**Hand-over after the visit: five-head gantry printer for long parts**

The buyer is an integrator fitting out a customer's research lab. The lab develops software that lets several printers share one job, and wants a gantry 3D printer whose five heads, each on a gantry of its own, build one long plastic part together. They expect to take two machines a year.

What they need:

- Parts up to 1,400 mm long, 320 mm wide and 260 mm high, weighing up to 20 kg.
- Any one head able to work over 1,000 mm of length when the others stand aside.
- Neighbouring nozzles able to close up to 130 mm along the part.
- Heads that work at different heights at the same time.
- 130 mm/s in both level directions.
- Room for 1 kg of trial tooling on each head.
- Seams between neighbouring heads matched within 0.2 mm.

The material is PLA filament, 1.75 mm, on 1 kg spools of 200 mm diameter, 66 mm width and 53 mm bore. All five spools must be on the machine. Nozzles run at up to 240 °C.

The site is a dry, heated lab with a level floor. One earthed 230 V socket is free, and the machine may take 750 W. The lab's computer stands apart and connects by a single USB lead. The bay is 2.4 m long, 1.0 m deep and 1.6 m high, including anything that hangs or sticks out. Four people have to carry the machine in, so it may weigh 140 kg with full spools.

Only trained staff enter the room, and they want to see and reach the heads from all sides. A stop must be within reach at either end. It must cut all motion and heat, and nothing may restart by itself, also after a mains failure. No head may sink when the power goes.

The lab will change heads and electronics often, so those must come off with hand tools.

**Design reasoning**

## What the part and the bay demand

Five gantries must close to 130 mm, yet each must cover 1,000 mm. Width therefore costs reach: every millimetre added to all five takes five from the range of each. I aim for 100 mm plus 8 mm bumpers, a pitch of 116 mm.

One gantry with beam, head and 1 kg of tooling is estimated at 11 kg. At 3 m/s² it needs 33 N plus friction. The lifted share is 3.8 kg, or 37 N.

## Five gantries that can't pass

| Choice | Taken | Alternative | Why it loses |
|---|---|---|---|
| Track | one pair of rails for all | nested pairs, so gantries can pass | four more 45 mm blocks a side add 360 mm to a depth of 874: 1,234 against 1,000 |
| Height | a beam rises in each portal | the bed sinks | all heads would share one height |
| X drive | fixed racks | belts | five loops a side, each passing four other gantries |
| Lift | 2 mm lead screws | belts | the beam falls without power, unless braked |
| Bed | cold, with crepe paper | heated | 0.81 m² × 2 faces × 10 W/m²K × 40 K = 650 W, on top of 480 W |

The frame is 1,800 × 800 × 680 mm on 20 mm feet, in 45 mm slotted profile. Two masts carry a bar with spools and supplies.

## Keeping a narrow portal square

An 85 mm ball block on a supported 16 mm shaft guides each foot, with 545 mm between shafts. Driven from one side, the far foot would trail. Each foot therefore has its own stepper, 5:1 gearhead and 40-tooth module 1 pinion.

The two motors peak at 2 × 0.44 N m × 5 × 0.9 / 0.020 m = 198 N; I rate them at 120 N. Each motor plate swings on a shoulder screw, and a 30 N spring closes the mesh. Its levers about the pivot are 57 mm to the spring and 41 mm to the pinion, giving 42 N. A drive force of 60 N lifts with 60 × (13 + 0.364 × 41) / 41 = 41 N, and the drive's own 0.56 kg adds 5 N to the 42, so the teeth stay closed up to the rating.

## A beam that stays up

Each tower has two 20 × 1.5 mm tubes and two 10 mm rods. Two Tr8 × 2 screws lift the beam. At 30% efficiency they don't run back, and both motors give 2 × 0.4 × 2π × 0.3 / 0.002 = 754 N at peak, 450 N rated. Collars either side of a 608 bearing take the thrust at the top, and a slit coupling passes only torque to the motor.

The head runs on two 10 mm rods, free over 425 mm. With 1.6 kg at mid-span they sag 0.12 mm if simply supported, less as clamped. The probe rides on the same rods, so its bed map includes this sag.

Two bushings on one rod guide the head. The third lies in a slot and can shift 0.3 mm either way, because the rods' distance won't match the carriage exactly. The belt gives 0.4 N m / 6.4 mm = 62 N at peak and 45 N rated, against 5 N for 1.6 kg at 3 m/s².

## Pushing and melting filament

The feed wheel runs at 5.3 mm radius: 0.3 N m gives 57 N. A 30 N spring acts 28.5 mm from the lever's pivot and the bearing 15.5 mm, which pinches with 55 N. The hot end has a groove mount, so two screws release it.

## Pieces for ten gantries a year

No mould or die pays at this number.

| Pieces | Material | Process and what it asks |
|---|---|---|
| Frame members | aluminium 6063-T6 | sawn profile, drilled and tapped; key holes reach the end fasteners |
| Tower tubes, ties | aluminium 6063-T6 | sawn, anodised |
| Joining plates, bed, home strip | aluminium 6061-T6 | laser-cut; the bed from flat tooling plate |
| Feet, head blocks, caps, sliders, carriages, brackets | PA12 | powder printed; fitted seats reamed, with room for the tool to run out |
| Racks, pinions | steel C45 | milled; hobbed |
| Collars, pivot bushes, nozzles | brass C360 | turned |
| Heat breaks, feed wheels | stainless steel 303 | turned |
| Coolers, heater blocks | aluminium 6061-T6 | turned; milled |
| Controllers, sensor boards | FR4 | etched and placed |

Rails, bushings, steppers, screws, belts, chains, fans and supplies are bought.

## Homing in a queue

From the left, each gantry closes up until the Hall boards on both feet find the stop or its neighbour, which also squares it. The first keeps the left stops as its datum; the other four then take theirs from a magnet in the front strip, which the first can't reach. The probe levels each beam through its two motors.

## Cables that follow five machines

An upright chain feeds each beam and a small one feeds the head. Supply and USB cords hang from gliders on the overhead bar, and a grip keeps their pull off the controller. Each gantry has its own 24 V, 150 W supply. A starter that holds in through both stop stations cuts all five.

## Building and reaching it

The base, rails and racks come first, then the bed on 20 jack screws, then the blocks and gantries. Posts, top rails and masts close the frame afterwards. The rear slider is clamped to the beam's rods only once it runs freely on its tower.

Hot ends, feed motors, boards and drives come off with hand tools, and a Z motor comes out without its foot, at the rear once the sensor tray is off. A whole carriage is held on its rods until the top rails and the portal's top are off. A middle gantry's blocks can't leave the track before its neighbours'.

## Check against the brief

| Target | Verdict |
|---|---|
| Part 1,400 × 320 × 260 mm | met: 1,572 × 361 × 290 |
| One head over 1,000 mm | met: 1,108 |
| Nozzles 130 mm apart | met: 116 |
| Separate heights | met: each beam has its own screws and 290 mm of travel |
| 130 mm/s | met on the drives' rating of 150 |
| 1 kg of tooling | missed: all drives carry it, but it has no mounting face of its own and must hang in the hot end's groove mount, which is to be tested; the carriage's joint, under hand tools, must take it |
| 20 kg part | carried: 200 N × 400 mm / 4 on a 350 mm strip of the bed gives 14 MPa against 240; flatness needs the rests named below, and is to be tested |
| Seam 0.2 mm | missed at worst: 0.5 at 3 m/s²; slower, to be tested |
| Spools, filament | met: five pegs 240 mm apart, with 68 mm for the spool's width and a 50 mm lip for its bore; the feed is made for 1.75 mm |
| 240 °C | to be tested |
| 230 V, 750 W, one USB lead | met: gantries draw 5 × 24 V × 4 A = 480 W, or 565 W at the socket with supplies of 85% efficiency |
| Bay 2.4 × 1.0 × 1.6 m | depth 0.87 and height 1.47 over the spools met; length about 2.0 over the hanging tubes, their swing to be tested |
| 140 kg | budget 105 kg without spools; adding up the pieces gives nearer 120, or 126 with spools. To be weighed |
| Stops, no restart, no sinking | met: a button at each end or a mains failure drops the starter, which stays out until started by hand; the lead screws don't run back |
| Hand tools | met for hot ends, feed motors and boards; missed for quick changes of a whole carriage, which needs the top rails and the portal's top off first; the carriage must unscrew below its bushings, with its stiffness to be worked out |

The weak spots, all open until changed or tested:

- **Bed.** The 5 mm plate spans 400 mm between screws. A 20 kg part spread over its length sags it about 0.2 mm, but one standing in a single 350 mm bay about 0.5 mm. The map is taken empty. Each bearer must therefore get a rest under the plate's middle; the sag left between bearers is to be worked out.
- **Seams.** Gearhead play of 8 arcmin is 0.05 mm at the rack. At 3 m/s² the raised beam sways the towers by 0.05 to 0.2 mm, depending on how stiffly the head blocks hold. The steppers run without encoders. Two heads can thus part by 2 × (0.05 + 0.2) = 0.5 mm. Beside seams the acceleration must fall to 0.5 m/s², for 2 × (0.05 + 0.2 / 6) = 0.17 mm, at a cost in time. That leaves 0.03 mm for homing, pinion runout and the steppers' lag, which must be measured.
- **Heat.** The PA12 shroud passes 1.5 mm above the heater block's corners, and the air duct ends 6 mm beside the block. This needs a long run at 240 °C. PA12 melts near 180 °C, so the shroud must be of aluminium, at some weight.
- **Mesh.** At the motors' peak of 198 N a pinion can lift, until a stop holds it before the teeth jump. The X drivers must go from 1.5 to 0.9 A, for 198 × 0.6 = 119 N.
- **Rail screws.** They clamp across hollow profile, so they get 1.5 N m and thread-locker. Each then clamps with about 1,500 N; whether the rails stay put is to be tested.
- **Guarding.** The machine is open all round, so the heads can be seen and reached as asked, but the stop buttons are its only guard. A beam can crush a hand with 754 N, so clear doors on all sides, too high to reach over, must trip the starter when opened, with the stop and start buttons outside them. In 3 mm polycarbonate they weigh about 6 m × 1.5 m × 3.6 kg/m² = 32 kg, with 14 kg left, so they must stand on the floor by themselves and be carried in apart; their room in the bay is to be worked out.

The model that follows has none of these changes yet. I hold its release for the doors, the shroud, the bed's rests and the carriage's joint; the slower seams and the X current can be set later.

design.py (build123d, millimetres) builds the pieces and their assembly, and ends with product, the parts list, where each made piece names the folder of its shop programs. Part 1 of 4:

FILE: design.py
"""Five-gantry filament printer: five printers share one track and one bed, and print one long part together."""

import math

from build123d import *
from build123d.topology import SkipClean


X, Y, Z = Vector(1, 0, 0), Vector(0, 1, 0), Vector(0, 0, 1)
SIDES, UP, CUT = (-1, 1), (Align.CENTER, Align.CENTER, Align.MIN), Mode.SUBTRACT

# Slotted profile, 45 series with 10 mm slots
P, PROFILE_CORNER = 45, 3
SLOT_W, SLOT_LIP, SLOT_ROOM, SLOT_FLOOR = 10, 3, 23, 7  # the floor is measured from the core
WEB_OFFSET, SKIN, CORNER_VOID, CORE_D = 1.3, 1.6, 7.9, 6.8  # the light series
SLOT_DEPTH = P / 2 - SLOT_FLOOR
END_TAP, ACCESS_D, END_PLATE_T = 20, 9, 2  # end fasteners

# Frame
LENGTH, DEPTH, HEIGHT, FOOT_H = 1800, 800, 680, 20
SPAN, POST_L = LENGTH - 2 * P, HEIGHT - 2 * P
END_X, POST_Y = (LENGTH - P) / 2, (DEPTH - P) / 2
LOW_Z, HIGH_Z = FOOT_H + P / 2, FOOT_H + HEIGHT - P / 2
BASE_TOP, FRAME_TOP = FOOT_H + P, FOOT_H + HEIGHT
BASE_Y = 295
RAIL_Y, RACK_Y, BASE_FACE = BASE_Y - P / 2, BASE_Y + P / 2, BASE_Y + P
BEARER_L = 2 * (BASE_Y - P)
BEARER_X = (-700, -350, 0, 350, 700)
FEET_X, FOOT_PLATE, FOOT_PLATE_HOLE = (-790, -430, 0, 430, 790), (64, 40, 3), 8.5
RAIL_HOLE_X, RAIL_HOLE_Y, RAIL_FLANGE = range(-750, 751, 150), 15, 5
TRACK_SCREW_X = RAIL_HOLE_X[::2]  # the rails' screws clamp across the hollow profile: they go in with thread-locker, at 1.5 N m and no more
MAST_L = 700
BAR_Z = FRAME_TOP + MAST_L - P / 2
PLATE_T, PLATE_CORNER, GUSSET_L = 5, 3, 135
GUSSET_OUTLINE = [(x - P / 2, y - P / 2) for x, y in ((0, 0), (GUSSET_L, 0), (GUSSET_L, P), (P, GUSSET_L), (0, GUSSET_L))]
GUSSET_HOLES = ((0, 0), (82.5, 0), (0, 45), (0, 90))  # two in the cross member, two in the post
GUSSET_KEY_HOLE = (POST_Y - RACK_Y, 0)  # over the top rail's end screw
FACE_PLATE_L, FACE_PLATE_H, FACE_PLATE_HOLES = 130, 40, (15, 45, 70, 110)
BED_L, BED_W, BED_T, BED_CORNER, FILM_T = 1650, 490, 5, 5, 0.2
BED_SCREW_Y = 200
JACK_X, JACK_L = 13, 8  # the bed stands on a jack screw either side of each screw that pulls it down, and is levelled from above
BED_Z = BASE_TOP + JACK_L - BED_T
BED_TOP = BED_Z + BED_T + FILM_T

# Track: SBR16 supported rails with SBR16LUU blocks, and a module 1 rack beside each
SHAFT_D, SHAFT_Z = 16, BASE_TOP + 25
BLOCK_L, BLOCK_W, BLOCK_H, BLOCK_TOP = 85, 45, 33, SHAFT_Z + 20
BLOCK_HOLES = [(x, y) for x in (-30, 30) for y in (-16, 16)]
MODULE, RACK_SIDE, RACK_GAPS, PINION_TEETH, BACKLASH = 1, 15, 523, 40, 0.02  # the backlash comes off the pinion alone, and its spring closes it
TOOTH_PITCH, PINION_R = math.pi * MODULE, MODULE * PINION_TEETH / 2
RACK_L = RACK_GAPS * TOOTH_PITCH
PINION_W, PINION_HUB_D, PINION_HUB_L = 12, 20, 8
PINION_Z = BASE_TOP + RACK_SIDE - MODULE + PINION_R
STOP_FACE, STOP_SCREW_X, STOP_H, STOP_TOP, STOP_BAR_L, STOP_POCKETS = 844, 836, 12, 95, 105, 5
STRIP_X, STRIP_Y, STRIP_Z, STRIP_T = (360, 865), 418, (36, 66), 4
THUMB_X, SPACER_D, SPACER_WALL, SPACER_L = (510, 730), 14, 3, STRIP_Y - BASE_FACE
SHEET_T = 2
EDGE_BREAK = 0.3  # on cut edges that a hand meets, where the piece is too long to tumble
PRESS = 0.03  # printed seats are reamed so much under the steel that goes in, which takes out the play; floors, washers and circlips hold it
SEAT_SPARE, KEEPER_AT, KEEPER_PILOT = 3, 13.5, 13  # room behind a rod's free end; a keeper's screw from its bushing's axis
RUN_OUT = 0.35  # the groove at a seat's floor that drill and reamer run out into, in widths of the floor

# Magnets for the Hall switches, glued into their pockets
MAGNET_D, MAGNET_POCKET, MAGNET_L, LONG_MAGNET_L = 6, 6.1, 3, 10
STRIP_MAGNET_X, STRIP_MAGNET_SUNK, FOOT_MAGNET_SUNK, STOP_MAGNET_SUNK, LEDGE_MAGNET_SUNK = 380, 1, 3, 9, 1.5

# NEMA 17 steppers: four M3 on a 31 square, pilot 22, shaft 5 with a flat
NEMA, NEMA_HOLES, NEMA_PILOT, NEMA_SHAFT, NEMA_FLAT, BELL = 42.3, 31, 22, 5, 2, 8
MOTOR_L, MOTOR_SHAFT_L, X_MOTOR_L, X_MOTOR_TURN = 38, 20, 48, 45
GEARHEAD_D, GEARHEAD_L, GEARHEAD_HOLES, GEAR_RATIO, OUTPUT_D, OUTPUT_FLAT = 36, 35, 28, 5, 8, 3  # the X motors' precision planetary heads
NEMA_CORNERS = [(a * NEMA_HOLES / 2, b * NEMA_HOLES / 2) for a, b in ((1, 1), (-1, -1), (1, -1), (-1, 1))]

# A tower, from the floor under its rail, with +y toward the bed
BOT_X = (-592, -250, 100, 448, 783)
HALF, BUMPER_D, BUMPER_H = 50, 10, 8
TUBE_D, TUBE_WALL, TUBE_X, TUBE_Y, TUBE_Z, TUBE_WINDOW_Z = 20, 1.5, 26, -35, (116, 606), 180
ROD_D, ROD_X, ROD_Y, ROD_Z = 10, 38, -3, (122, 592)
CAP_Y, SLIT = -55, 1
CAP_PILOT, CABLE_WAY = 19, 16
SEAT_Y, CAP_BACK = TUBE_Y + SLIT / 2, TUBE_Y - SLIT / 2
FOOT_TOP, FOOT_BACK, SKIRT_Y, SKIRT_Z, BUMPER_Z = 152, 25, -23.5, 72, 78
BLOCK_SEAT_Z, Z_SCREW_SEAT, FOOT_POCKET = 120, 150, (20, 19, 140)
SIDE_Y = (SEAT_Y + SKIRT_Y) / 2  # of the bumpers, and of the sensor and the magnet between two gantries
LEAD_D, LEAD, LEAD_Y, LEAD_Z = 8, 2, 46, (180, 630)  # Tr8 x 2
HOUSING_X, HOUSING_Y, HOUSING_Z, Z_MOTOR_FACE = 29, 70, 84, 146
COUPLING_D, COUPLING_L, COUPLING_Z, COUPLING_SCREWS = 20, 40, 153, (7, 33)
HEAD_Z, HEAD_SHOULDER, HEAD_TOP, HEAD_CROWN, HEAD_BACK = 572, 630, 650, 28, 12.5
TIE_Z, TIE_END = 620, -15
TIE_SCREW, TIE_SLIT, TIE_RELIEF_Y = (TUBE_X + 7, 47, 636), 2, 27
CHANNEL_W, CHANNEL_Z = 20, 628
TIE_L = 2 * (RAIL_Y - TIE_END)
GUSSET_NOSE_Y, GUSSET_NOSE_Z, GUSSET_OPEN, GUSSET_DECK_Z = LEAD_Y + 15, 602, 24, 605
TOP_BEARING_D, TOP_BEARING_W, TOP_BEARING_Z, RING_GROOVE_D, RING_GROOVE_W = 22, 7, 609, 23, 1.1  # bearing 608 under a circlip DIN 472 - 22
TOP_BEARING_TOP = TOP_BEARING_Z + TOP_BEARING_W
HANGER_D, HANGER_L, HANGER_NOSE_D, HANGER_NOSE, HANGER_SCREW_Z, HANGER_BITE = 18, 13.5, 11.5, 4.5, 9, 1
HEAD_SCREWS = [(x, z) for x in (-43, -9, 9, 43) for z in (586, 602)]
FOOT_SCREWS = [(x, z) for x in (-43, 43) for z in (122, 142)]
X_MOTOR_Y, X_PLATE_T = -66.5, 6
SWING_PIVOT, SWING_LIFT, SWING_T, SWING_HALF, SWING_Z = (-41, 92), 1.5, 20, 26, (PINION_Z - 20, 124)  # the X motor's plate
SWING_Y, SWING_PLAY = X_MOTOR_Y + X_PLATE_T, 0.2
SHOULDER_D, SHOULDER_L, SHOULDER_THREAD = 6, 35, 9.5  # its pivot, ISO 7379
SHOULDER_Y = SWING_Y - SWING_T - SWING_PLAY
MESH_SPRING_X, SHELF_X, SHELF_Y = 16, 31, -73  # the spring presses 42 N into the mesh, which holds 60 N of drive without lifting
PINION_Y = RAIL_Y - RACK_Y - PINION_W / 2 - PINION_HUB_L
GEARHEAD_CORNERS = [(GEARHEAD_HOLES / 2 * math.cos(math.radians(a)), GEARHEAD_HOLES / 2 * math.sin(math.radians(a))) for a in range(45, 360, 90)]
X_MOTOR_SCREWS = [(x, PINION_Z + z) for x, z in GEARHEAD_CORNERS]
X_HOME = (41, -138, 73)
GAP_Z = 104  # the boards that find the next gantry, or the left stops
TRAY_SCREWS, TRAY_Z = [(25, 91), (25, 100)], 80.6
Z_HOME = (-35, 190)

# The beam
SLIDER_Z, SLIDER_BACK, COLLAR_TOP, BAND_Z, BAND_Y = (217, 272), 60, 302, (228, 262), -50
BUSH_D, Z_BUSH_L, Y_BUSH_L = 19, 55, 29  # LM10LUU and 10 x 19 x 29
STOP_COLLAR_D, COLLAR_ROOT_D, COLLAR_ROOT_H = 21, 23, 3  # the collar over each bushing is its floor and the beam's top stop
BEAM_Z, Y_ROD_X, Y_ROD_END = 245, 36, 14
Y_ROD_L = 2 * (RAIL_Y - Y_ROD_END)
BELT_X, BELT_W, BELT_T, PULLEY_R = -9, 6, 1.4, 6.1  # GT2, 20 teeth
Y_MOTOR_X, Y_MOTOR_Y, MOTOR_WALL, NOSE_Y, NOSE_Z = -18, -73, 4, -97, (222, 268)
IDLER_Y, IDLER_W, IDLER_SEATS = -19, 9, (-35, 38)  # the seats of its nut and screw
KEEPERS = [(s * (ROD_X - KEEPER_AT), ROD_Y, SLIDER_Z[0]) for s in SIDES]
NUT_SCREW_X = 8  # Tr8 flange nut, holes on a 16 circle
Y_HOME = (-42, 39)
ROD_CLAMP, ROD_CLAMP_ROOT = (45.5, 48), 30  # the screws that clamp the beam's rods in the rear slider
SINK_SIDE, SINK_T, SINK_FINS, SINK_BOTS = 40, 8, 7, 3

# Cable chains: pitch, width, height, links before, in and after the bend
Z_CHAIN, Z_CHAIN_LINKS, Z_CHAIN_Y, Z_CHAIN_TOP = (22, 44, 19), (0, 5, 16), -86, 679
Y_CHAIN, Y_CHAIN_LINKS, Y_CHAIN_Z = (20, 22, 13), (13, 5, 7), 290  # it bends on eight diameters of its cables
Z_CHAIN_R = Z_CHAIN[0] / 2 / math.sin(math.pi / 2 / Z_CHAIN_LINKS[1])
Y_CHAIN_R = Y_CHAIN[0] / 2 / math.sin(math.pi / 2 / Y_CHAIN_LINKS[1])
CHAIN_END_T, CHAIN_PLAY, CHAIN_FOLD, Z_CHAIN_END, Y_CHAIN_END = 3, 0.2, (-2, 48), 30, 20
Z_CHAIN_SCREWS, Y_CHAIN_SCREWS = (12, 22), (4.5, 14)  # from the middle, and from the last pin
ANCHOR_END, ANCHOR_SCREWS = 43, (12, 36)  # the fixed bracket is long, so that its anchor passes under the top rail
ANCHOR_Y, ANCHOR_Z = Z_CHAIN_Y + Z_CHAIN[2] / 2, Z_CHAIN_TOP - Z_CHAIN_LINKS[0] * Z_CHAIN[0] - ANCHOR_SCREWS[1]
BRACKET_Y = Z_CHAIN_Y - 2 * Z_CHAIN_R - Z_CHAIN[2] / 2
BRACKET_SCREW_Z = Z_CHAIN_TOP - Z_CHAIN_LINKS[2] * Z_CHAIN[0] - Z_CHAIN_SCREWS[1]
BRACKET_W, BRACKET_T, BRACKET_TOP, BRACKET_RIBS, RIB_H, FLANGE_T = 54, 4, 358, 5, 5, 7
LUG_X, LUG_T = Y_CHAIN_R + Y_CHAIN[2] / 2, 10

# The head, from the floor under its nozzle
HEAD_Y, CARRIAGE_L, DECK_Z, RING_D, RING_L = -100, 64, (225, 233), 26, 19.2
CLIP_T, CLIP_GROOVE_D, CLIP_GROOVES, CLIP_GROOVE_W = 1.2, 18, 22, 1.3  # DIN 471 - 19
GUIDE_BUSHES, FLOATING_BUSH = [(Y_ROD_X, -17), (Y_ROD_X, 17)], (-Y_ROD_X, 0)
Y_BUSHES = [*GUIDE_BUSHES, FLOATING_BUSH]
BUSH_FLOAT, SLOT_LEAD_IN, SLOT_TOLERANCE = 0.3, 0.5, 0.03  # the single bushing can shift so far either way in its slot, to suit the rods' distance
CHAIN_PIN_Y = 2
Y_CHAIN_BEND = HEAD_Y + CHAIN_PIN_Y + Y_CHAIN_LINKS[2] * Y_CHAIN[0]
LUG_SCREW_Y = RAIL_Y + Y_CHAIN_BEND - Y_CHAIN_LINKS[0] * Y_CHAIN[0] - Y_CHAIN_SCREWS[1]
FILAMENT_D, WHEEL_D, WHEEL_ROOT_R, WHEEL_L, WHEEL_GROOVE_Z, WHEEL_SCREW_Z = 1.75, 12, 5.3, 12.5, 4, 9.5
FEED_X, FEED_Y, FEED_Z = 11, WHEEL_ROOT_R + FILAMENT_D / 2, 198
PIVOT = (FEED_Y - NEMA_HOLES / 2, FEED_Z - NEMA_HOLES / 2)
SUNK_SCREW = (PIVOT[0], FEED_Z + NEMA_HOLES / 2)  # behind the lever
PINCH = (-5 - FILAMENT_D / 2, FEED_Z)  # bearing 623
LEVER_W, LEVER_T, LEVER_TOP, LEVER_OPEN, LEVER_ARM, LEVER_PAD = 13, 10, 217, 5, 8, (-26, 17, 31)
PIVOT_D, PIVOT_BORE, PIVOT_L, PIVOT_FLANGE_D, PIVOT_FLANGE_T = 5, 3.2, 18, 8, 3
SPRING_D, SPRING_WIRE, SPRING_COILS, SPRING_FREE, SPRING_L, SPRING_Z, SPRING_POCKET = 7.5, 1, 5, 15, 11, 211, 2  # 30 N, which pinches the filament with 55
SPRING_Y = PIVOT[0] - LEVER_T / 2 + SPRING_POCKET
COUPLER_Z, COUPLER_THREAD, COUPLER_PILOT, COUPLER_H = 256, 12, 4.2, 14
TERMINAL, LEAD_NOTCH = (14.5, 0, 250), (2, 23, -25.5)

# The hot end, with the usual groove mount (collar 16, neck 12) and an M6 nozzle
TIP_Z = BED_TOP + 20.1
NOZZLE_CONE, NOZZLE_HEX, NOZZLE_THREAD, NOZZLE_AF, NOZZLE_BORE, MELT_BORE = 2, 3, 7.5, 8, 0.4, 2
HEATER_Z, HEATER_H, HEATER_X, HEATER_W = TIP_Z + 5.5, 13, (-9.5, 13.5), 20
CARTRIDGE_D, CARTRIDGE_X, THERMISTOR_X, CARTRIDGE_Z = 6, 8.5, -6, 7
THERMISTOR_TAP, THERMISTOR_DRILL = 7.5, 10
BREAK_Z, BREAK_LOW, BREAK_NECK, BREAK_NECK_D, BREAK_HIGH = TIP_Z + 12.5, 6, 3, 3, 9
BREAK_NOSE, BREAK_NOSE_D, LEAD_IN = 4, 4.6, 0.6
COOLER_Z, COOLER_L, FIN_D, FIN_ROOT_D, FIN_T, FIN_GAP, FINS = BREAK_Z + BREAK_LOW + BREAK_NECK, 42, 22, 10, 1, 2, 9
COLLAR_D, NECK_D, NECK_Z, NECK_PLAY, COLLAR_Z, COOLER_BORE = 16, 12, (32, 38), 0.3, 29, 2.5
CLAMP_Z, CLAMP_SCREW_Y, SHROUD_X, SHROUD_W, SHROUD_Z = COOLER_Z + sum(NECK_Z) / 2, 11.5, -16, 34, 110
FAN, FAN_T, FAN_HOLES, FAN_BORE, COOLER_FAN_Z = 30, 10, 24, 27, 128
FAN_PILOT, LEDGE = 10, (-20.5, 10)
FAN_SCREWS = [(FAN_HOLES / 2, s * FAN_HOLES / 2) for s in SIDES]  # on the side that a driver reaches
BLOWER, BLOWER_T, BLOWER_HOLES, BLOWER_X, BLOWER_Z, BLOWER_WALL = 40, 10, 35, 22, 154, 7
BLOWER_SCREWS = [(s * BLOWER_HOLES / 2, s * BLOWER_HOLES / 2) for s in SIDES]
DUCT_W, DUCT_WALL, MOUTH_X, MOUTH_H, MOUTH_AIM = 26, 1.5, 19.5, 4, 15  # the mouth looks at the nozzle's tip
PROBE_X, PROBE_D, PROBE_L, PROBE_Z, PROBE_LUG, PROBE_LUG_Z = 41, 8, 40, TIP_Z + 2, 6.5, (110, 122)
PROBE_SCREW = (PROBE_X + PROBE_LUG, 8.5, sum(PROBE_LUG_Z) / 2)

# Boards
BOARD_T = 1.6
HOME_L, HOME_W, HOME_HOLES, HOME_SENSOR, HOME_SOCKET = 40, 16, (-3, 7), 15, -14.5
GAP_MAGNET_Z, STRIP_MAGNET_Z = GAP_Z - HOME_SENSOR, X_HOME[2] - HOME_SENSOR
TERMINAL_L, TERMINAL_W, TERMINAL_HOLES = 50, 17, (-21, 21)
TERMINAL_SOCKETS = {"head": (13.8, 0), "head sensors": (6.6, 0), "heater": (-0.6, 3.4), "thermistor": (-0.6, -4.4), "fan": (-7.4, 3.7), "blower": (-7.4, -3.7), "probe": (-13.4, 0)}
CONTROL_W, CONTROL_H, CONTROL_Y, CONTROL_Z = 92, 184, -68, 260
CONTROL_HOLES = [(x, y) for x in (-41, 41) for y in (-87, 87)]
CONTROL_POSTS = [(x, y) for x in (-43.5, 43.5) for y in (-45, 0, 45)]  # behind the sockets, against the push of a plug
MOTORS, HOMES = ("feed", "y", "front x", "front z", "rear z", "rear x"), ("y home", "x home", "front gap", "z home")
SOCKETS = {**{name: (37, 68 - 26 * k) for k, name in enumerate(MOTORS)}, **{name: (-39, -12 - 14 * k) for k, name in enumerate(HOMES)},
           "rear gap": (24, -85), "usb": (-24, 92), "supply": (8, 85), "head": (-27, 14), "head sensors": (-12, 14)}
CORDS, CORD_RISE = {"supply": 10, "usb": 4}, BOARD_T + 5
GRIP_X, GRIP_Y, GRIP_Z, GRIP_T = (-33, 17), CONTROL_Y - CORD_RISE, (380, 392), 8

# Overhead
SUPPLY_X, SUPPLY_SIZE, SUPPLY_HOLE = (-560, -280, 0, 280, 560), (170, 63, 38), 92
SPOOL_X, SPOOL_D, SPOOL_BORE, SPOOL_W, PEG_D, PEG_L = (-480, -240, 0, 240, 480), 200, 53, 66, 40, 88
PEG_COLLAR, GUIDE_AT, GUIDE_W, GUIDE_ARM_T = 12, (50, -125), 14, 8
POWER_STRIP_Z, POWER_STRIP_L, POWER_STRIP_SIDE, POWER_STRIP_EAR = 895, 330, 46, 12
OUTLET_Z = [995 + 31 * k for k in range(5)]
HUB_Z, HUB_SIZE, HUB_SCREW_Z, HUB_WALL, HUB_PLAY = 935, (20, 44, 230), 962, 3, 0.4
E_STOP_Y, E_STOP_HOLE, EARTH_Y, EARTH_X, EARTH_Z = -190, 42, 180, -700, 1000
STARTER_Z, STARTER_SIZE, STARTER_HOLE = 865, (64, 104, 50), 62
HOLDER_BASE, HOLDER_BAND, HOLDER_SCREW = 6, 1.2, 15  # cable ties on blocks
BUNDLE_D, CORD_TIE_D, HANK_D, GLIDER_D = 30, 12, 36, 18
BUNDLE_X, MAST_TIE_Z, RAIL_TIE_X, POST_TIE_Z, HANK_Z = [x - 175 for x in SUPPLY_X], 1270, (-600, 0, 600), 520, 915

BOT_PITCH = 2 * (HALF + BUMPER_H)
X_LIMIT = STOP_FACE - HALF - BUMPER_H
Y_LIMIT = RAIL_Y - SLIDER_BACK - CARRIAGE_L / 2
Y_RANGE, Z_RANGE = (-Y_LIMIT - HEAD_Y, Y_LIMIT - HEAD_Y), (-20, HEAD_Z - COLLAR_TOP)
Z_STOP_Z = SLIDER_Z[0] + Z_RANGE[0] - 3.5  # under the head of the screw that sets the nozzle's lowest place


def facing(at, way, x_dir=None):
    """A place whose z axis points along way."""
    return Plane(origin=at, z_dir=way, x_dir=x_dir or (Y if abs(Vector(way).X) > 0.9 else X)).location


def across(y):
    """The XZ sketch plane at y; extrusions from it run toward -y."""
    return Plane.XZ.offset(-y)


def block(xs, ys, zs, mode=Mode.ADD):
    with Locations((min(xs), min(ys), min(zs))):
        Box(*(abs(b - a) for a, b in (xs, ys, zs)), align=Align.MIN, mode=mode)


def bosses(d, spots, way, length, mode=Mode.ADD):
    with Locations(*[facing(at, way) for at in spots]):
        Cylinder(d / 2, length, align=UP, mode=mode)


def holes(d, mouths, way, depth, lead_in=0):
    bosses(d, mouths, way, depth, CUT)
    if lead_in:
        with Locations(*[facing(at, way) for at in mouths]):
            Cone(d / 2 + lead_in, d / 2, lead_in, align=UP, mode=CUT)


def drilled(d, mouths, way, depth):
    """Blind holes that end in the drill's point."""
    holes(d, mouths, way, depth)
    with Locations(*[facing(Vector(at) + way * depth, way) for at in mouths]):
        Cone(d / 2, 0, d / 2 / math.tan(math.radians(59)), align=UP, mode=CUT)


def run_out(size, behind):
    return max(round(RUN_OUT * (size - behind), 1), 0)


def seats(rows):
    """Reamed seats: rows of (size, mouths, way, depth, the bore that goes on behind). A groove at the floor lets the tools run out."""
    for size, mouths, way, depth, behind in rows:
        holes(size, mouths, way, depth, 0.5)
        if groove := run_out(size, behind):
            holes(size + 0.6, [Vector(at) + way * (depth - groove) for at in mouths], way, groove)


def turned(*outline, mode=Mode.ADD):
    """Revolves an outline of (radius, z) about the z axis."""
    with BuildSketch(Plane.XZ, mode=Mode.PRIVATE) as half:
        Polygon(*outline, align=None)
    revolve(half.sketch, Axis.Z, mode=mode)


# ---------------------------------------------------------------- frame

def profile_section(cells=1):
    """45 x 45, or 45 x 90 with two cells along x."""
    lip, room = P / 2 - SLOT_LIP, SLOT_ROOM / 2
    flank = [(SLOT_W / 2, P / 2), (SLOT_W / 2, lip), (room, lip), (room, room + WEB_OFFSET), (SLOT_FLOOR - WEB_OFFSET, SLOT_FLOOR)]
    slot = flank + [(-x, y) for x, y in flank[::-1]]
    void, centres = P / 2 - SKIN - CORNER_VOID / 2, [(k - (cells - 1) / 2) * P for k in range(cells)]
    with BuildSketch(mode=Mode.PRIVATE) as section:
        RectangleRounded(cells * P, P, PROFILE_CORNER)
        with Locations(*[Pos(x, 0) * Rot(Z=a) for x in centres for a in (0, 180)], Pos(centres[0], 0) * Rot(Z=90), Pos(centres[-1], 0) * Rot(Z=-90)):
            Polygon(*slot, align=None, mode=CUT)
        with Locations(*[(s * (centres[-1] + void), t * void) for s in SIDES for t in SIDES]):
            RectangleRounded(CORNER_VOID, CORNER_VOID, PROFILE_CORNER - SKIN, mode=CUT)
        if cells == 2:
            quarter = [(SLOT_DEPTH, SLOT_FLOOR - WEB_OFFSET), (SKIN + CORNER_VOID, P / 2 - SKIN - CORNER_VOID - WEB_OFFSET), (SKIN + CORNER_VOID, P / 2 - SKIN)]
            half = quarter + [(-x, y) for x, y in quarter[::-1]]
            Polygon(*half, *[(-x, -y) for x, y in half], align=None, mode=CUT)
        with Locations(*[(x, 0) for x in centres]):
            Circle(CORE_D / 2, mode=CUT)
    return section.sketch


def key_holes(xs, side, width=P):
    """An end fastener's key passes through the member, to the screw's head in the far slot"""
    return [(ACCESS_D, X * x + side * (width / 2), -side, width - SLOT_LIP) for x in xs]


# Each profile lies along x about its middle: length, cells, tapped ends, holes (size, mouth, way, depth)
PROFILES = {
    "base_member": (SPAN, 2, SIDES, key_holes(BEARER_X, -Y, 2 * P) + [(5.5, (x, y, -P / 2), Z, P) for x in TRACK_SCREW_X for y in (-P / 2, P / 2 - RAIL_HOLE_Y, P / 2 + RAIL_HOLE_Y)]),
    "long_rail": (SPAN, 1, SIDES, []),
    "bed_bearer": (BEARER_L, 1, SIDES, []),
    "lower_cross_member": (DEPTH, 1, (), key_holes([s * y for s in SIDES for y in (RAIL_Y, RACK_Y)], -Y)),
    "upper_cross_member": (DEPTH, 1, (), key_holes([-RACK_Y, RACK_Y], -Y) + key_holes([0], -Z)),
    "post": (POST_L, 1, (), []),
    "mast": (MAST_L, 1, (-1,), key_holes([(MAST_L - P) / 2], -Y)),
}


def core_places(cells):
    return [(k - (cells - 1) / 2) * P for k in range(cells)]


def profile(name):
    length, cells, tapped, plain = PROFILES[name]
    with BuildPart() as bar:
        extrude(Plane.YZ * profile_section(cells), length / 2, both=True)
        for s in tapped:
            holes(8, [(s * length / 2, y, 0) for y in core_places(cells)], -s * X, END_TAP)
        for size, mouth, way, depth in plain:
            holes(size, [mouth], way, depth)
    return bar.part


def make_base_member():
    """Its sawn ends lie open beside the cross members' round corners, so their outer edges are broken."""
    with BuildPart() as member:
        with BuildSketch(Plane.YZ):
            RectangleRounded(2 * P, P, PROFILE_CORNER)
        extrude(amount=SPAN / 2, both=True)
        chamfer(member.edges().filter_by(Plane.YZ), EDGE_BREAK)
        add(profile("base_member"), mode=Mode.INTERSECT)
    return member.part


def make_long_rail():
    return profile("long_rail")


def make_bed_bearer():
    return profile("bed_bearer")


def make_lower_cross_member():
    return profile("lower_cross_member")


def make_upper_cross_member():
    return profile("upper_cross_member")


def make_post():
    return profile("post")


def make_mast():
    return profile("mast")


def make_joining_plate():
    """Left bare, so that its screws bond the profiles that it joins."""
    with BuildPart() as plate:
        with BuildSketch() as outline:
            Polygon(*GUSSET_OUTLINE, align=None)
            fillet(outline.vertices(), PLATE_CORNER)
            with Locations(*GUSSET_HOLES, GUSSET_KEY_HOLE):
                Circle(4.5, mode=CUT)
        extrude(amount=PLATE_T)
    return plate.part


def make_face_plate():
    with BuildPart() as plate:
        with BuildSketch():
            RectangleRounded(FACE_PLATE_L, FACE_PLATE_H, PLATE_CORNER, align=(Align.MIN, Align.CENTER))
            with Locations(*[(x, 0) for x in FACE_PLATE_HOLES]):
                Circle(4.5, mode=CUT)
        extrude(amount=PLATE_T)
    return plate.part


def make_foot_plate():
    length, width, thickness = FOOT_PLATE
    with BuildPart() as plate:
        with BuildSketch():
            RectangleRounded(length, width, PLATE_CORNER)
            Circle(FOOT_PLATE_HOLE / 2, mode=CUT)
        extrude(amount=thickness)
    return plate.part


BED_HOLES = [(x, s * BED_SCREW_Y) for x in BEARER_X for s in SIDES]
JACK_HOLES = [(x + s * JACK_X, y) for x, y in BED_HOLES for s in SIDES]
BED_COUNTERSINK = 11.4  # ISO 10642 M5
FILM_HOLES = [(*at, 12) for at in BED_HOLES] + [(*at, 7) for at in JACK_HOLES]  # outside the nozzles' reach


def make_bed():
    """Of tooling plate, which comes milled flat on both faces."""
    with BuildPart() as bed:
        with BuildSketch():
            RectangleRounded(BED_L, BED_W, BED_CORNER)
        extrude(amount=BED_T)
        with Locations(*[(x, y, BED_T) for x, y in BED_HOLES]):
            CounterSinkHole(2.75, BED_COUNTERSINK / 2, counter_sink_angle=90)
        holes(6, [(x, y, BED_T) for x, y in JACK_HOLES], -Z, BED_T)
    return bed.part


def make_bed_film():
    """Blue crepe paper, a masking tape that PLA grips on a cold bed."""
    with BuildPart() as film:
        with BuildSketch():
            RectangleRounded(BED_L, BED_W, BED_CORNER)
            for x, y, d in FILM_HOLES:
                with Locations((x, y)):
                    Circle(d / 2, mode=CUT)
        extrude(amount=FILM_T)
    return film.part


RACK_TAP, RACK_DRILL = 7.5, 9.5


def make_rack():
    slope, root = math.tan(math.radians(20)), RACK_SIDE - 2.25 * MODULE
    half_gap = TOOTH_PITCH / 4
    wide, narrow = half_gap + MODULE * slope, half_gap - 1.25 * MODULE * slope
    gaps = [(k - RACK_GAPS // 2) * TOOTH_PITCH for k in range(RACK_GAPS)]
    teeth = [p for x in gaps for p in ((x - wide, RACK_SIDE), (x - narrow, root), (x + narrow, root), (x + wide, RACK_SIDE))]
    outline = Wire.make_polygon([(-RACK_L / 2, 0), (RACK_L / 2, 0), (RACK_L / 2, RACK_SIDE), *teeth[::-1], (-RACK_L / 2, RACK_SIDE)])
    with BuildPart() as rack, SkipClean():
        extrude(across(RACK_SIDE / 2) * Face(outline), RACK_SIDE, dir=-Y, clean=False)
        holes(5, [(x, 0, 0) for x in TRACK_SCREW_X], Z, RACK_TAP)
        drilled(4.2, [(x, 0, 0) for x in TRACK_SCREW_X], Z, RACK_DRILL)
    return rack.part


STOP_MAGNET = (SIDE_Y + RACK_Y - RAIL_Y, GAP_MAGNET_Z - BASE_TOP)


def end_stop(side, pockets):
    """Stands at the end of a rack, about its screw, with a bar along the rack's face; its tongue butts on the cross member."""
    near, face, far = (side * (x - STOP_SCREW_X) for x in (RACK_L / 2 + 2, STOP_FACE, SPAN / 2))
    skirt, bar = RACK_Y - RAIL_Y + SKIRT_Y, (-20, -RACK_SIDE / 2 - 1)
    with BuildPart() as stop:
        block((near, far), (bar[0], 8), (0, STOP_H))
        block((face, far), (0, skirt), (0, STOP_TOP - BASE_TOP))
        block((far - side * STOP_BAR_L, far), bar, (0, STOP_H))
        for k in range(pockets):
            with Locations((far - side * (STOP_BAR_L - 9 - 14 * k), sum(bar) / 2, STOP_H)):
                Box(10, 7, 6, mode=CUT)
        block((near, far), (-SLOT_W / 2 + 0.3, SLOT_W / 2 - 0.3), (-0.4, 0))
        block((side * 11, far), (-SLOT_W / 2 + 0.3, SLOT_W / 2 - 0.3), (-8, 0))
        holes(5.5, [(0, 0, STOP_H)], -Z, STOP_H + 1)
        holes(10, [(0, 0, STOP_H)], -Z, STOP_H - 7)
        holes(MAGNET_POCKET, [(face, *STOP_MAGNET)], side * X, STOP_MAGNET_SUNK)
    return stop.part


def make_right_stop():
    return end_stop(1, 0)


def make_left_stop():
    return end_stop(-1, STOP_POCKETS)


def make_home_strip():
    """Carries the magnet that gives the gantries their common X datum."""
    with BuildPart() as strip:
        with BuildSketch():
            with Locations((STRIP_X[0], STRIP_Z[0])):
                RectangleRounded(STRIP_X[1] - STRIP_X[0], STRIP_Z[1] - STRIP_Z[0], PLATE_CORNER, align=Align.MIN)
        extrude(amount=STRIP_T)
        chamfer(strip.edges().filter_by(Plane.XY), EDGE_BREAK)
        holes(5.5, [(x, LOW_Z, 0) for x in THUMB_X], Z, STRIP_T)
        drilled(MAGNET_POCKET, [(STRIP_MAGNET_X, STRIP_MAGNET_Z, 0)], Z, STRIP_MAGNET_SUNK)
    return strip.part


def make_strip_spacer():
    with BuildPart() as spacer:
        with BuildSketch():
            Circle(SPACER_D / 2)
            Circle(SPACER_D / 2 - SPACER_WALL, mode=CUT)
        extrude(amount=SPACER_L)
    return spacer.part


GUIDE_Z = PEG_COLLAR + 1 + SPOOL_W / 2
GUIDE_MOUTH = (GUIDE_AT[0], GUIDE_AT[1] - GUIDE_W / 2, GUIDE_Z)


def make_spool_peg():
    """A spool hangs on it between collar and lip, and its arm holds the end of the filament's tube under the spool"""
    r, hole = PEG_D / 2, 2.75
    collar, lip, bore = r + 10, r + 5, r - 4
    with BuildPart() as peg:
        turned((0, 0), (r, 0), (r, 6), (r + 2, 9.5), (collar, 9.5), (collar, PEG_COLLAR), (r, PEG_COLLAR), (r, PEG_L - 8), (lip, PEG_L - 3), (lip, PEG_L), (0, PEG_L))
        with BuildSketch():
            SlotCenterPoint(Vector(GUIDE_AT) / 2, GUIDE_AT, GUIDE_W + 6)
        extrude(amount=GUIDE_ARM_T)
        with Locations(GUIDE_AT):
            Box(GUIDE_W, GUIDE_W, GUIDE_Z + GUIDE_W / 2, align=UP)
        for s in SIDES:  # tongues in the bar's slot
            block((s * 11, s * 18), (-SLOT_W / 2 + 0.3, SLOT_W / 2 - 0.3), (-SLOT_LIP, 0))
        holes(2 * bore, [(0, 0, PEG_L)], -Z, PEG_L - PLATE_T)
        holes(2 * hole, [(0, 0, 0)], Z, PLATE_T)
        holes(COUPLER_PILOT, [GUIDE_MOUTH], Y, GUIDE_W, 0.3)
    return peg.part


def make_hub_bracket():
    """About its screw on the mast's front: a gusset with a pocket outside the mast, in which the hub stands."""
    w, d = (side + 2 * HUB_PLAY for side in HUB_SIZE[:2])
    low, wall, out = HUB_Z - HUB_SCREW_Z, HUB_WALL, P / 2
    with BuildPart() as bracket:
        with BuildSketch(across(0)):
            Polygon((-out + 3, low), (out + w + 2 * wall, low), (out + w + 2 * wall, low + 62), (out, low + 62), (-out + 3, low + 32), align=None)
        extrude(amount=PLATE_T)
        block((out, out + w + 2 * wall), (0, d + wall), (low, low + 100))
        block((out + wall, out + wall + w), (0, d), (low + wall, low + 100), CUT)
        block((out, out + w + 2 * wall), (-wall, 0), (low, low + 100))
        holes(5.5, [(0, -PLATE_T, 0)], Y, PLATE_T)
    return bracket.part


# ---------------------------------------------------------------- portal

TUBES, RODS = [(s * TUBE_X, TUBE_Y) for s in SIDES], [(s * ROD_X, ROD_Y) for s in SIDES]
PILOT = {2.2: 1.7, 2.9: 2.3, 4.2: 3.3}  # for thread-forming screws
FOOT_SEATS = [(ROD_D - PRESS, [(x, y, FOOT_TOP) for x, y in RODS], -Z, FOOT_TOP - ROD_Z[0], 0)]


def make_foot():
    """Sits on a rail block, carries the tubes and rods, and holds the Z motor in a pocket that is open below and toward the bed, so that the motor comes out alone."""
    pocket = NEMA / 2 + 0.5
    with BuildPart() as foot:
        with BuildSketch(Plane.XY.offset(BLOCK_TOP)) as plan:
            with Locations((0, SEAT_Y)):
                Rectangle(2 * HALF, FOOT_BACK - SEAT_Y, align=(Align.CENTER, Align.MIN))
            fillet(plan.vertices().group_by(Axis.Y)[-1], 8)
        extrude(amount=FOOT_TOP - BLOCK_TOP)
        with BuildSketch(Plane.XY.offset(HOUSING_Z)) as plan:
            with Locations((0, BLOCK_W / 2 + 0.3)):
                Rectangle(2 * HOUSING_X, HOUSING_Y - BLOCK_W / 2 - 0.3, align=(Align.CENTER, Align.MIN))
            fillet(plan.vertices().group_by(Axis.Y)[-1], 1.5)
        extrude(amount=FOOT_TOP - HOUSING_Z)
        block((-HALF, HALF), (SEAT_Y, SKIRT_Y), (SKIRT_Z, BLOCK_TOP))
        block((-7, 7), (ROD_Y - 5, ROD_Y + 5), (FOOT_TOP, Z_STOP_Z - 3))  # the post of the beam's lower stop
        holes(PILOT[4.2], [(0, ROD_Y, Z_STOP_Z - 3)], -Z, 20)
        block((-pocket, pocket), (LEAD_Y - pocket, HOUSING_Y), (HOUSING_Z, Z_MOTOR_FACE), CUT)
        block((-HOUSING_X, 0), (LEAD_Y - 9, HOUSING_Y), (HOUSING_Z, Z_MOTOR_FACE - MOTOR_L + BELL + 3), CUT)  # for the motor's plug
        holes(NEMA_PILOT + 0.4, [(0, LEAD_Y, Z_MOTOR_FACE)], Z, FOOT_TOP - Z_MOTOR_FACE, 0.5)
        holes(3.4, [(x, LEAD_Y + y, FOOT_TOP) for x, y in NEMA_CORNERS], -Z, FOOT_TOP - Z_MOTOR_FACE)
        holes(6.2, [(x, LEAD_Y + y, FOOT_TOP) for x, y in NEMA_CORNERS], -Z, FOOT_TOP - Z_SCREW_SEAT)
        block((-FOOT_POCKET[0], FOOT_POCKET[0]), (-FOOT_POCKET[1], FOOT_POCKET[1]), (BLOCK_TOP, FOOT_POCKET[2]), CUT)
        for s in SIDES:  # either side takes a sensor board or a magnet
            holes(PILOT[2.2], [(s * HALF, SIDE_Y, GAP_Z - u) for u in HOME_HOLES], -s * X, 10)
            holes(MAGNET_POCKET, [(s * HALF, SIDE_Y, GAP_MAGNET_Z)], -s * X, FOOT_MAGNET_SUNK)
        holes(TUBE_D, [(x, y, FOOT_TOP) for x, y in TUBES], -Z, FOOT_TOP - TUBE_Z[0], 0.5)
        seats(FOOT_SEATS)
        holes(5.5, [(x, y, BLOCK_TOP) for x, y in BLOCK_HOLES], Z, BLOCK_SEAT_Z - BLOCK_TOP)
        holes(10.6, [(x, y, FOOT_TOP) for x, y in BLOCK_HOLES], -Z, FOOT_TOP - BLOCK_SEAT_Z)
        holes(PILOT[4.2], [(x, SEAT_Y, z) for x, z in FOOT_SCREWS], Y, CAP_PILOT)
        holes(PILOT[2.9], [(x, HOUSING_Y, z) for x, z in TRAY_SCREWS], -Y, 12)
    return foot.part


CAP_SEATS = [(SHOULDER_D - PRESS, [(SWING_PIVOT[0], SWING_Y + SWING_PLAY, SWING_PIVOT[1])], Y, SHOULDER_L - SWING_T - 2 * SWING_PLAY, 4.3)]
PLATE_SEATS = [(SHOULDER_D, [(SWING_PIVOT[0], SWING_Y, SWING_PIVOT[1])], -Y, SWING_T, SHOULDER_D)]
MESH_SPRING_Z = SWING_Z[1] - SPRING_POCKET
SHELF_Z = MESH_SPRING_Z + SPRING_L - SPRING_POCKET


def foot_cap():
    """The half that draws both tubes into a foot. The X motor's plate swings on its lug; its shelf seats the spring, and stops the plate before the teeth can jump."""
    (x, z), lift = SWING_PIVOT, math.radians(SWING_LIFT)
    stop = z + (SWING_HALF - x) * math.sin(lift) + (SWING_Z[1] - z) * math.cos(lift)
    with BuildPart(mode=Mode.PRIVATE) as cap:
        with BuildSketch(across(CAP_BACK)) as face:
            with Locations((0, BLOCK_TOP)):
                Rectangle(2 * HALF, FOOT_TOP - BLOCK_TOP, align=(Align.CENTER, Align.MIN))
            fillet(face.vertices().group_by(Axis.Y)[-1], 4)
        extrude(amount=CAP_BACK - CAP_Y)
        with BuildSketch(across(CAP_BACK)) as lug:
            with Locations((x, z - 8)):
                Rectangle(2 * (HALF + x), BLOCK_TOP + 4 - z + 8, align=(Align.CENTER, Align.MIN))
            fillet(lug.vertices().group_by(Axis.Y)[0], 4)
        extrude(amount=CAP_BACK - SWING_Y - SWING_PLAY)
        block((-SHELF_X, SHELF_X), (SHELF_Y, CAP_Y), (SHELF_Z, FOOT_TOP))
        block((SWING_HALF - 4, SHELF_X), (SHELF_Y, CAP_Y), (stop, SHELF_Z))
        holes(SPRING_D + 0.5, [(MESH_SPRING_X, X_MOTOR_Y, SHELF_Z)], Z, SPRING_POCKET)
        holes(2 * PINION_TIP_R + 4, [(0, CAP_Y, PINION_Z)], Y, CAP_BACK - CAP_Y)
        holes(TUBE_D, [(u, v, FOOT_TOP) for u, v in TUBES], -Z, FOOT_TOP - BLOCK_TOP, 0.5)
        holes(4.5, [(u, CAP_Y, v) for u, v in FOOT_SCREWS], Y, CAP_BACK - CAP_Y)
        holes(4.3, [(x, CAP_BACK, z)], -Y, CAP_BACK - SWING_Y)
        seats(CAP_SEATS)
    return cap.part


def make_motor_plate():
    """Carries an X motor. It swings on a shoulder screw, so that a spring holds the pinion down on both flanks along the whole rack"""
    (x, z), (low, top), face = SWING_PIVOT, SWING_Z, SWING_Y - SWING_T
    with BuildPart() as plate:
        with BuildSketch(across(SWING_Y)) as outline:
            Polygon((x - 8, z - 8), (-SWING_HALF, low), (SWING_HALF, low), (SWING_HALF, top), (8 - SWING_HALF, top), (x - 8, z + 8), align=None)
            fillet(outline.vertices().filter_by(lambda v: v.X < 0 or v.Y < top - 1), 5)
        extrude(amount=SWING_T, dir=-Y)
        holes(GEARHEAD_D + 0.6, [(0, face, PINION_Z)], Y, X_MOTOR_Y - face, 0.5)
        holes(NEMA_PILOT + 0.4, [(0, X_MOTOR_Y, PINION_Z)], Y, X_PLATE_T, 0.3)
        holes(3.4, [(u, X_MOTOR_Y, v) for u, v in X_MOTOR_SCREWS], Y, X_PLATE_T)
        holes(SPRING_D + 0.5, [(MESH_SPRING_X, X_MOTOR_Y, top)], -Z, SPRING_POCKET)
        seats(PLATE_SEATS)
    return plate.part


def make_motor_mount():
    """The front foot's cap, with the arm of the X sensor."""
    x, y, z = X_HOME
    with BuildPart() as mount:
        add(foot_cap())
        with BuildSketch(Plane.YZ.offset(x - HOME_W / 2)):
            Polygon((y, z - HOME_L / 2), (y + 10, z - HOME_L / 2), (y + 10, z + 12), (CAP_Y - 10, z + 16),
                    (CAP_BACK, BLOCK_TOP - 10), (CAP_BACK, BLOCK_TOP), (CAP_Y, BLOCK_TOP), (CAP_Y, BLOCK_TOP + 4), (CAP_Y - 18, BLOCK_TOP + 4), (y, z + HOME_L / 2 + 4), align=None)
        extrude(amount=HOME_W, dir=X)
        holes(PILOT[2.2], [(x, y, z - u) for u in HOME_HOLES], Y, 10)
    return mount.part


CABLE_PORT_Z = FOOT_TOP + 9
GRIP_SCREW = (sum(GRIP_X) / 2, GRIP_Y - GRIP_T, sum(GRIP_Z) / 2)


def cord_grooves():
    """A little under the cords, so that the grip bites."""
    for name, d in CORDS.items():
        holes(d - 0.4, [(SOCKETS[name][0], GRIP_Y, GRIP_Z[0])], Z, GRIP_Z[1] - GRIP_Z[0])


def make_board_carrier():
    """The rear foot's cap, with the plate that carries the controller and the inner jaw of the cord grip."""
    top, back, half, neck = CONTROL_Z + CONTROL_H / 2, CAP_Y - 8, CONTROL_W / 2, SHELF_X
    with BuildPart() as carrier:
        add(foot_cap())
        with BuildSketch(across(CAP_Y)) as plate:
            Polygon((-neck, FOOT_TOP - 6), (neck, FOOT_TOP - 6), (neck, FOOT_TOP), (half, FOOT_TOP + 12), (half, top), (GRIP_X[1], GRIP_Z[0]), (GRIP_X[1], GRIP_Z[1]),
                    (GRIP_X[0], GRIP_Z[1]), (GRIP_X[0], GRIP_Z[0]), (-half, top), (-half, FOOT_TOP + 12), (-neck, FOOT_TOP), align=None)
            fillet(plate.vertices().filter_by(lambda v: abs(v.Y - top) < 1), 4)
            with Locations((0, CABLE_PORT_Z)):
                SlotOverall(30, 14, mode=CUT)
            with Locations((0, CONTROL_Z + 4)):
                RectangleRounded(CONTROL_W - 32, CONTROL_H - 36, 10, mode=CUT)  # air for the board's back
        extrude(amount=CAP_Y - back)
        bosses(8, [(x, back, CONTROL_Z + z) for x, z in CONTROL_HOLES], -Y, back - CONTROL_Y)
        bosses(4.5, [(x, back, CONTROL_Z + z) for x, z in CONTROL_POSTS], -Y, back - CONTROL_Y)
        holes(PILOT[2.9], [(x, CONTROL_Y, CONTROL_Z + z) for x, z in CONTROL_HOLES], Y, CAP_Y - CONTROL_Y)
        block(GRIP_X, (GRIP_Y, back), GRIP_Z)
        cord_grooves()
        holes(PILOT[4.2], [GRIP_SCREW], Y, GRIP_T + 13)
    return carrier.part


def make_cord_grip():
    """Takes the pull of the hanging cords off the controller's terminal and socket"""
    with BuildPart() as grip:
        block(GRIP_X, (GRIP_Y - GRIP_T, GRIP_Y), GRIP_Z)
        fillet(grip.edges().filter_by(Axis.Z).group_by(Axis.Y)[0], 3)
        cord_grooves()
        holes(4.5, [GRIP_SCREW], Y, GRIP_T)
    return grip.part


def head_outline():
    with BuildSketch(mode=Mode.PRIVATE) as outline:
        Polygon((-HALF, HEAD_Z), (HALF, HEAD_Z), (HALF, HEAD_SHOULDER), (HEAD_CROWN, HEAD_TOP), (-HEAD_CROWN, HEAD_TOP), (-HALF, HEAD_SHOULDER), align=None)
        fillet(outline.vertices().filter_by(lambda v: v.Y > HEAD_Z), 10)
    return outline.sketch


def head_tube_ways(front, back):
    """The tubes' seats, and the cable ways from the ties out through the face and down into the tubes. The ways are narrower than the tubes, and keep the cables off their edges; with the cap off, the corner lies open."""
    holes(TUBE_D, [(x, y, HEAD_Z) for x, y in TUBES], Z, TUBE_Z[1] - HEAD_Z, 0.5)
    holes(CABLE_WAY - 1, [(x, y, TUBE_Z[1]) for x, y in TUBES], Z, TIE_Z - TUBE_Z[1])
    holes(CABLE_WAY, [(x, front, TIE_Z) for x, _ in TUBES], Y, back - front, 1)


HEAD_SEATS = [(TOP_BEARING_D - PRESS, [(0, LEAD_Y, TIE_Z)], -Z, TIE_Z - TOP_BEARING_Z, HANGER_D + 0.6),
              (ROD_D + PRESS, [(x, y, HEAD_Z) for x, y in RODS], Z, ROD_Z[1] + SEAT_SPARE - HEAD_Z, 0)]

def make_head_block():
    """Joins a tower's tubes and rods to the ties, which slit sleeves clamp; the bearing in its gusset takes the lead screw's thrust both ways."""
    nose, sleeve = GUSSET_NOSE_Y, TUBE_X + TUBE_D / 2 + 3
    lug, y, z = TIE_SCREW
    with BuildPart() as head:
        extrude(across(HEAD_BACK) * head_outline(), HEAD_BACK - SEAT_Y, dir=-Y)
        with BuildSketch(Plane.YZ):
            Polygon((HEAD_BACK, HEAD_Z), (nose, GUSSET_NOSE_Z), (nose, TIE_Z), (HEAD_BACK, TIE_Z), align=None)
        extrude(amount=sleeve - 1, both=True)
        block((-GUSSET_OPEN, GUSSET_OPEN), (SEAT_Y + CAP_PILOT + 3, nose), (HEAD_Z, GUSSET_DECK_Z), CUT)
        bosses(2 * (sleeve - TUBE_X), [(x, HEAD_BACK, TIE_Z) for x, _ in TUBES], Y, nose - HEAD_BACK)
        for s in SIDES:
            block((s * (lug - 21), s * lug), (y - 7, y + 7), (TIE_Z, z + 5))
        block((-CHANNEL_W / 2, CHANNEL_W / 2), (SEAT_Y, HEAD_BACK), (CHANNEL_Z, HEAD_TOP), CUT)
        head_tube_ways(SEAT_Y, nose)
        holes(TUBE_D + 0.2, [(x, nose, TIE_Z) for x, _ in TUBES], -Y, nose - TIE_END + 1, 0.5)
        for s in SIDES:
            block((s * TUBE_X - TIE_SLIT / 2, s * TUBE_X + TIE_SLIT / 2), (TIE_RELIEF_Y, nose), (TIE_Z, HEAD_TOP), CUT)
            block((s * TUBE_X, s * HALF), (TIE_RELIEF_Y, TIE_RELIEF_Y + TIE_SLIT), (TIE_Z + 1, HEAD_TOP), CUT)
            holes(4.5, [(s * lug, y, z)], -s * X, lug - TUBE_X)
            holes(PILOT[4.2], [(s * lug, y, z)], -s * X, lug)
        holes(HANGER_D + 0.6, [(0, LEAD_Y, GUSSET_DECK_Z)], Z, TOP_BEARING_Z - GUSSET_DECK_Z)
        holes(RING_GROOVE_D, [(0, LEAD_Y, TOP_BEARING_TOP)], Z, RING_GROOVE_W)
        seats(HEAD_SEATS)
        holes(PILOT[4.2], [(x, SEAT_Y, z) for x, z in HEAD_SCREWS], Y, CAP_PILOT)
    return head.part


def head_cap(anchor):
    with BuildPart() as cap:
        extrude(across(CAP_BACK) * head_outline(), CAP_BACK - CAP_Y, dir=-Y)
        if anchor:
            with BuildSketch(Plane.YZ):  # the chain's anchor reaches out under the frame's top rail
                Polygon((CAP_Y, HEAD_TOP), (ANCHOR_Y, HEAD_TOP), (ANCHOR_Y, ANCHOR_Z - 7), (CAP_Y, CHANNEL_Z + 4), align=None)
            extrude(amount=18, both=True)
            holes(PILOT[2.9], [(s * ANCHOR_SCREWS[0], ANCHOR_Y, ANCHOR_Z) for s in SIDES], Y, 12)
        else:
            block((-CHANNEL_W / 2, CHANNEL_W / 2), (CAP_Y, CAP_BACK), (CHANNEL_Z, HEAD_TOP), CUT)
        head_tube_ways(CAP_Y, CAP_BACK)
        holes(4.5, [(x, CAP_Y, z) for x, z in HEAD_SCREWS], Y, CAP_BACK - CAP_Y)
    return cap.part


def make_front_cap():
    return head_cap(True)


def make_rear_cap():
    return head_cap(False)


TUBE_L, TUBE_WINDOW_D = TUBE_Z[1] - TUBE_Z[0], 12  # a JST PH plug of four ways, 10.8 across its corners, passes the window


def make_tower_tube():
    with BuildPart() as tube:
        with BuildSketch():
            Circle(TUBE_D / 2)
            Circle(TUBE_D / 2 - TUBE_WALL, mode=CUT)
        extrude(amount=TUBE_L)
        holes(TUBE_WINDOW_D, [(0, 0, TUBE_WINDOW_Z - TUBE_Z[0])], -Y, TUBE_D)
    return tube.part


def make_tie():
    with BuildPart() as tube:
        with BuildSketch():
            Circle(TUBE_D / 2)
            Circle(TUBE_D / 2 - TUBE_WALL, mode=CUT)
        extrude(amount=TIE_L / 2, both=True)
    return tube.part


PINION_L, PINION_TIP_R = PINION_HUB_L + PINION_W, PINION_R + MODULE


def make_pinion():
    pressure = math.radians(20)
    base, root = PINION_R * math.cos(pressure), PINION_R - 1.25 * MODULE

    def half_tooth(r):
        roll = math.acos(min(base / r, 1))
        return (TOOTH_PITCH / 4 - BACKLASH / 2) / PINION_R + math.tan(pressure) - pressure - (math.tan(roll) - roll)

    def polar(r, angle):
        return r * math.cos(angle), r * math.sin(angle)

    radii, step = (root, PINION_R, PINION_TIP_R), 2 * math.pi / PINION_TEETH
    with BuildPart() as pinion:
        with BuildSketch(Plane.XY.offset(PINION_HUB_L)):
            with BuildLine():
                for k in range(PINION_TEETH):
                    rise, fall = ([polar(r, k * step + s * half_tooth(r)) for r in radii] for s in SIDES)
                    ThreePointArc(*rise)
                    Line(rise[-1], fall[-1])
                    ThreePointArc(*fall[::-1])
                    Line(fall[0], polar(root, (k + 1) * step - half_tooth(root)))
            make_face()
        extrude(amount=PINION_W)
        turned((0, 0), (PINION_HUB_D / 2 - 0.5, 0), (PINION_HUB_D / 2, 0.5), (PINION_HUB_D / 2, PINION_HUB_L), (0, PINION_HUB_L))
        holes(OUTPUT_D, [(0, 0, 0)], Z, PINION_L, 0.3)
        holes(4, [(0, 0, PINION_HUB_L / 2)], X, PINION_HUB_D / 2)
    return pinion.part


def make_collar():
    """One each side of a bearing's inner ring, which keeps the lead screw's thrust off the motor"""
    r, nose, bore = HANGER_D / 2, HANGER_NOSE_D / 2, LEAD_D / 2
    with BuildPart() as collar:
        turned((bore, 0), (nose, 0), (nose, HANGER_NOSE), (r - 0.5, HANGER_NOSE), (r, HANGER_NOSE + 0.5), (r, HANGER_L), (bore, HANGER_L))
        holes(4, [(0, 0, HANGER_SCREW_Z)], X, r)
    return collar.part


TRAY_X, TRAY_FLOOR_X, TRAY_TOP, TRAY_DEPTH = (-56, 20), -14, 105, 21
TRAY_Y, TRAY_RELIEF_Z = RAIL_Y - HOUSING_Y, TRAY_Z + 7


def make_sensor_tray():
    """Carries the Z sensor just behind the nozzle's reach; its back lies against the rear foot at y = 0."""
    with BuildPart() as tray:
        with BuildSketch(Plane.YZ.offset(TRAY_X[0])) as angle:
            Polygon((0, TRAY_TOP), (-SHEET_T, TRAY_TOP), (-SHEET_T, TRAY_Z + SHEET_T), (-TRAY_DEPTH, TRAY_Z + SHEET_T), (-TRAY_DEPTH, TRAY_Z), (0, TRAY_Z), align=None)
            fillet(angle.vertices().sort_by_distance((0, TRAY_Z, 0))[0], 2 * SHEET_T)
            fillet(angle.vertices().sort_by_distance((-SHEET_T, TRAY_Z + SHEET_T, 0))[0], SHEET_T)
        extrude(amount=TRAY_FLOOR_X - TRAY_X[0], dir=X)
        block((TRAY_FLOOR_X, TRAY_X[1]), (-SHEET_T, 0), (TRAY_RELIEF_Z, TRAY_TOP))
        holes(3.4, [(-x, 0, z) for x, z in TRAY_SCREWS], -Y, SHEET_T)
        holes(2, [(Z_HOME[0] + u, Z_HOME[1] - TRAY_Y, TRAY_Z) for u in HOME_HOLES], Z, SHEET_T)
    return tray.part


def make_home_board():
    with BuildPart() as board:
        with BuildSketch():
            Rectangle(HOME_L, HOME_W)
            with Locations(*[(x, 0) for x in HOME_HOLES]):
                Circle(1.35, mode=CUT)
        extrude(amount=BOARD_T)
    return board.part


def make_head_terminal():
    with BuildPart() as board:
        with BuildSketch():
            Rectangle(TERMINAL_L, TERMINAL_W)
            with Locations(*[(x, 0) for x in TERMINAL_HOLES]):
                Circle(1.6, mode=CUT)
        extrude(amount=BOARD_T)
    return board.part


def make_controller():
    with BuildPart() as board:
        with BuildSketch():
            Rectangle(CONTROL_W, CONTROL_H)
            with Locations(*CONTROL_HOLES):
                Circle(1.6, mode=CUT)
        extrude(amount=BOARD_T)
    return board.part


# ---------------------------------------------------------------- beam

def slider_seats(rod_seat, spare):
    return [(BUSH_D - PRESS, [(x, y, SLIDER_Z[0]) for x, y in RODS], Z, Z_BUSH_L, ROD_D + 2),
            (rod_seat, [(s * Y_ROD_X, SLIDER_BACK, BEAM_Z) for s in SIDES], -Y, SLIDER_BACK - Y_ROD_END + spare, 0)]


FRONT_SEATS, REAR_SEATS = slider_seats(ROD_D - PRESS, 0), slider_seats(ROD_D + PRESS, SEAT_SPARE)
ROD_CLAMPS = [(s * ROD_CLAMP[0], ROD_CLAMP[1], SLIDER_Z[1]) for s in SIDES]


def slider(belt_x, reamed):
    """Rides on a tower's rods, passes round its tubes, and holds the beam's rods and the lead nut."""
    low, top = SLIDER_Z
    front, arm = ROD_Y - 12, Y_ROD_X - 12
    with BuildPart(mode=Mode.PRIVATE) as body:
        with BuildSketch(Plane.XY.offset(low)) as plan:
            with Locations((0, front)):
                Rectangle(2 * HALF, SLIDER_BACK - front, align=(Align.CENTER, Align.MIN))
            fillet(plan.vertices().group_by(Axis.Y)[0], 10)
            fillet(plan.vertices().group_by(Axis.Y)[-1], 3)
        extrude(amount=top - low)
        with BuildSketch(Plane.XY.offset(BAND_Z[0])) as plan:
            with Locations((0, BAND_Y)):
                Rectangle(2 * (TUBE_X + 16), ROD_Y - BAND_Y, align=(Align.CENTER, Align.MIN))
            fillet(plan.vertices().group_by(Axis.Y)[0], 10)
        extrude(amount=BAND_Z[1] - BAND_Z[0])
        with Locations(*[(x, y, top) for x, y in RODS]):
            Cylinder(STOP_COLLAR_D / 2, COLLAR_TOP - top, align=UP)
            Cone(COLLAR_ROOT_D / 2, STOP_COLLAR_D / 2, COLLAR_ROOT_H, align=UP)
        block((-arm, arm), (Y_ROD_END, SLIDER_BACK), (low, top - 13), CUT)
        block((belt_x - 4, belt_x + 4), (BAND_Y, Y_ROD_END), (BEAM_Z - 10, BEAM_Z + 10), CUT)
        holes(TUBE_D + 2.4, [(x, y, BAND_Z[0]) for x, y in TUBES], Z, BAND_Z[1] - BAND_Z[0], 0.5)
        holes(ROD_D + 2, [(x, y, COLLAR_TOP) for x, y in RODS], -Z, COLLAR_TOP - low)
        seats(reamed)
        holes(PILOT[4.2], KEEPERS, Z, KEEPER_PILOT)
        holes(10.5, [(0, LEAD_Y, top)], -Z, 13, 0.3)
        holes(PILOT[2.9], [(0, LEAD_Y + s * NUT_SCREW_X, top) for s in SIDES], -Z, 13)
    return body.part
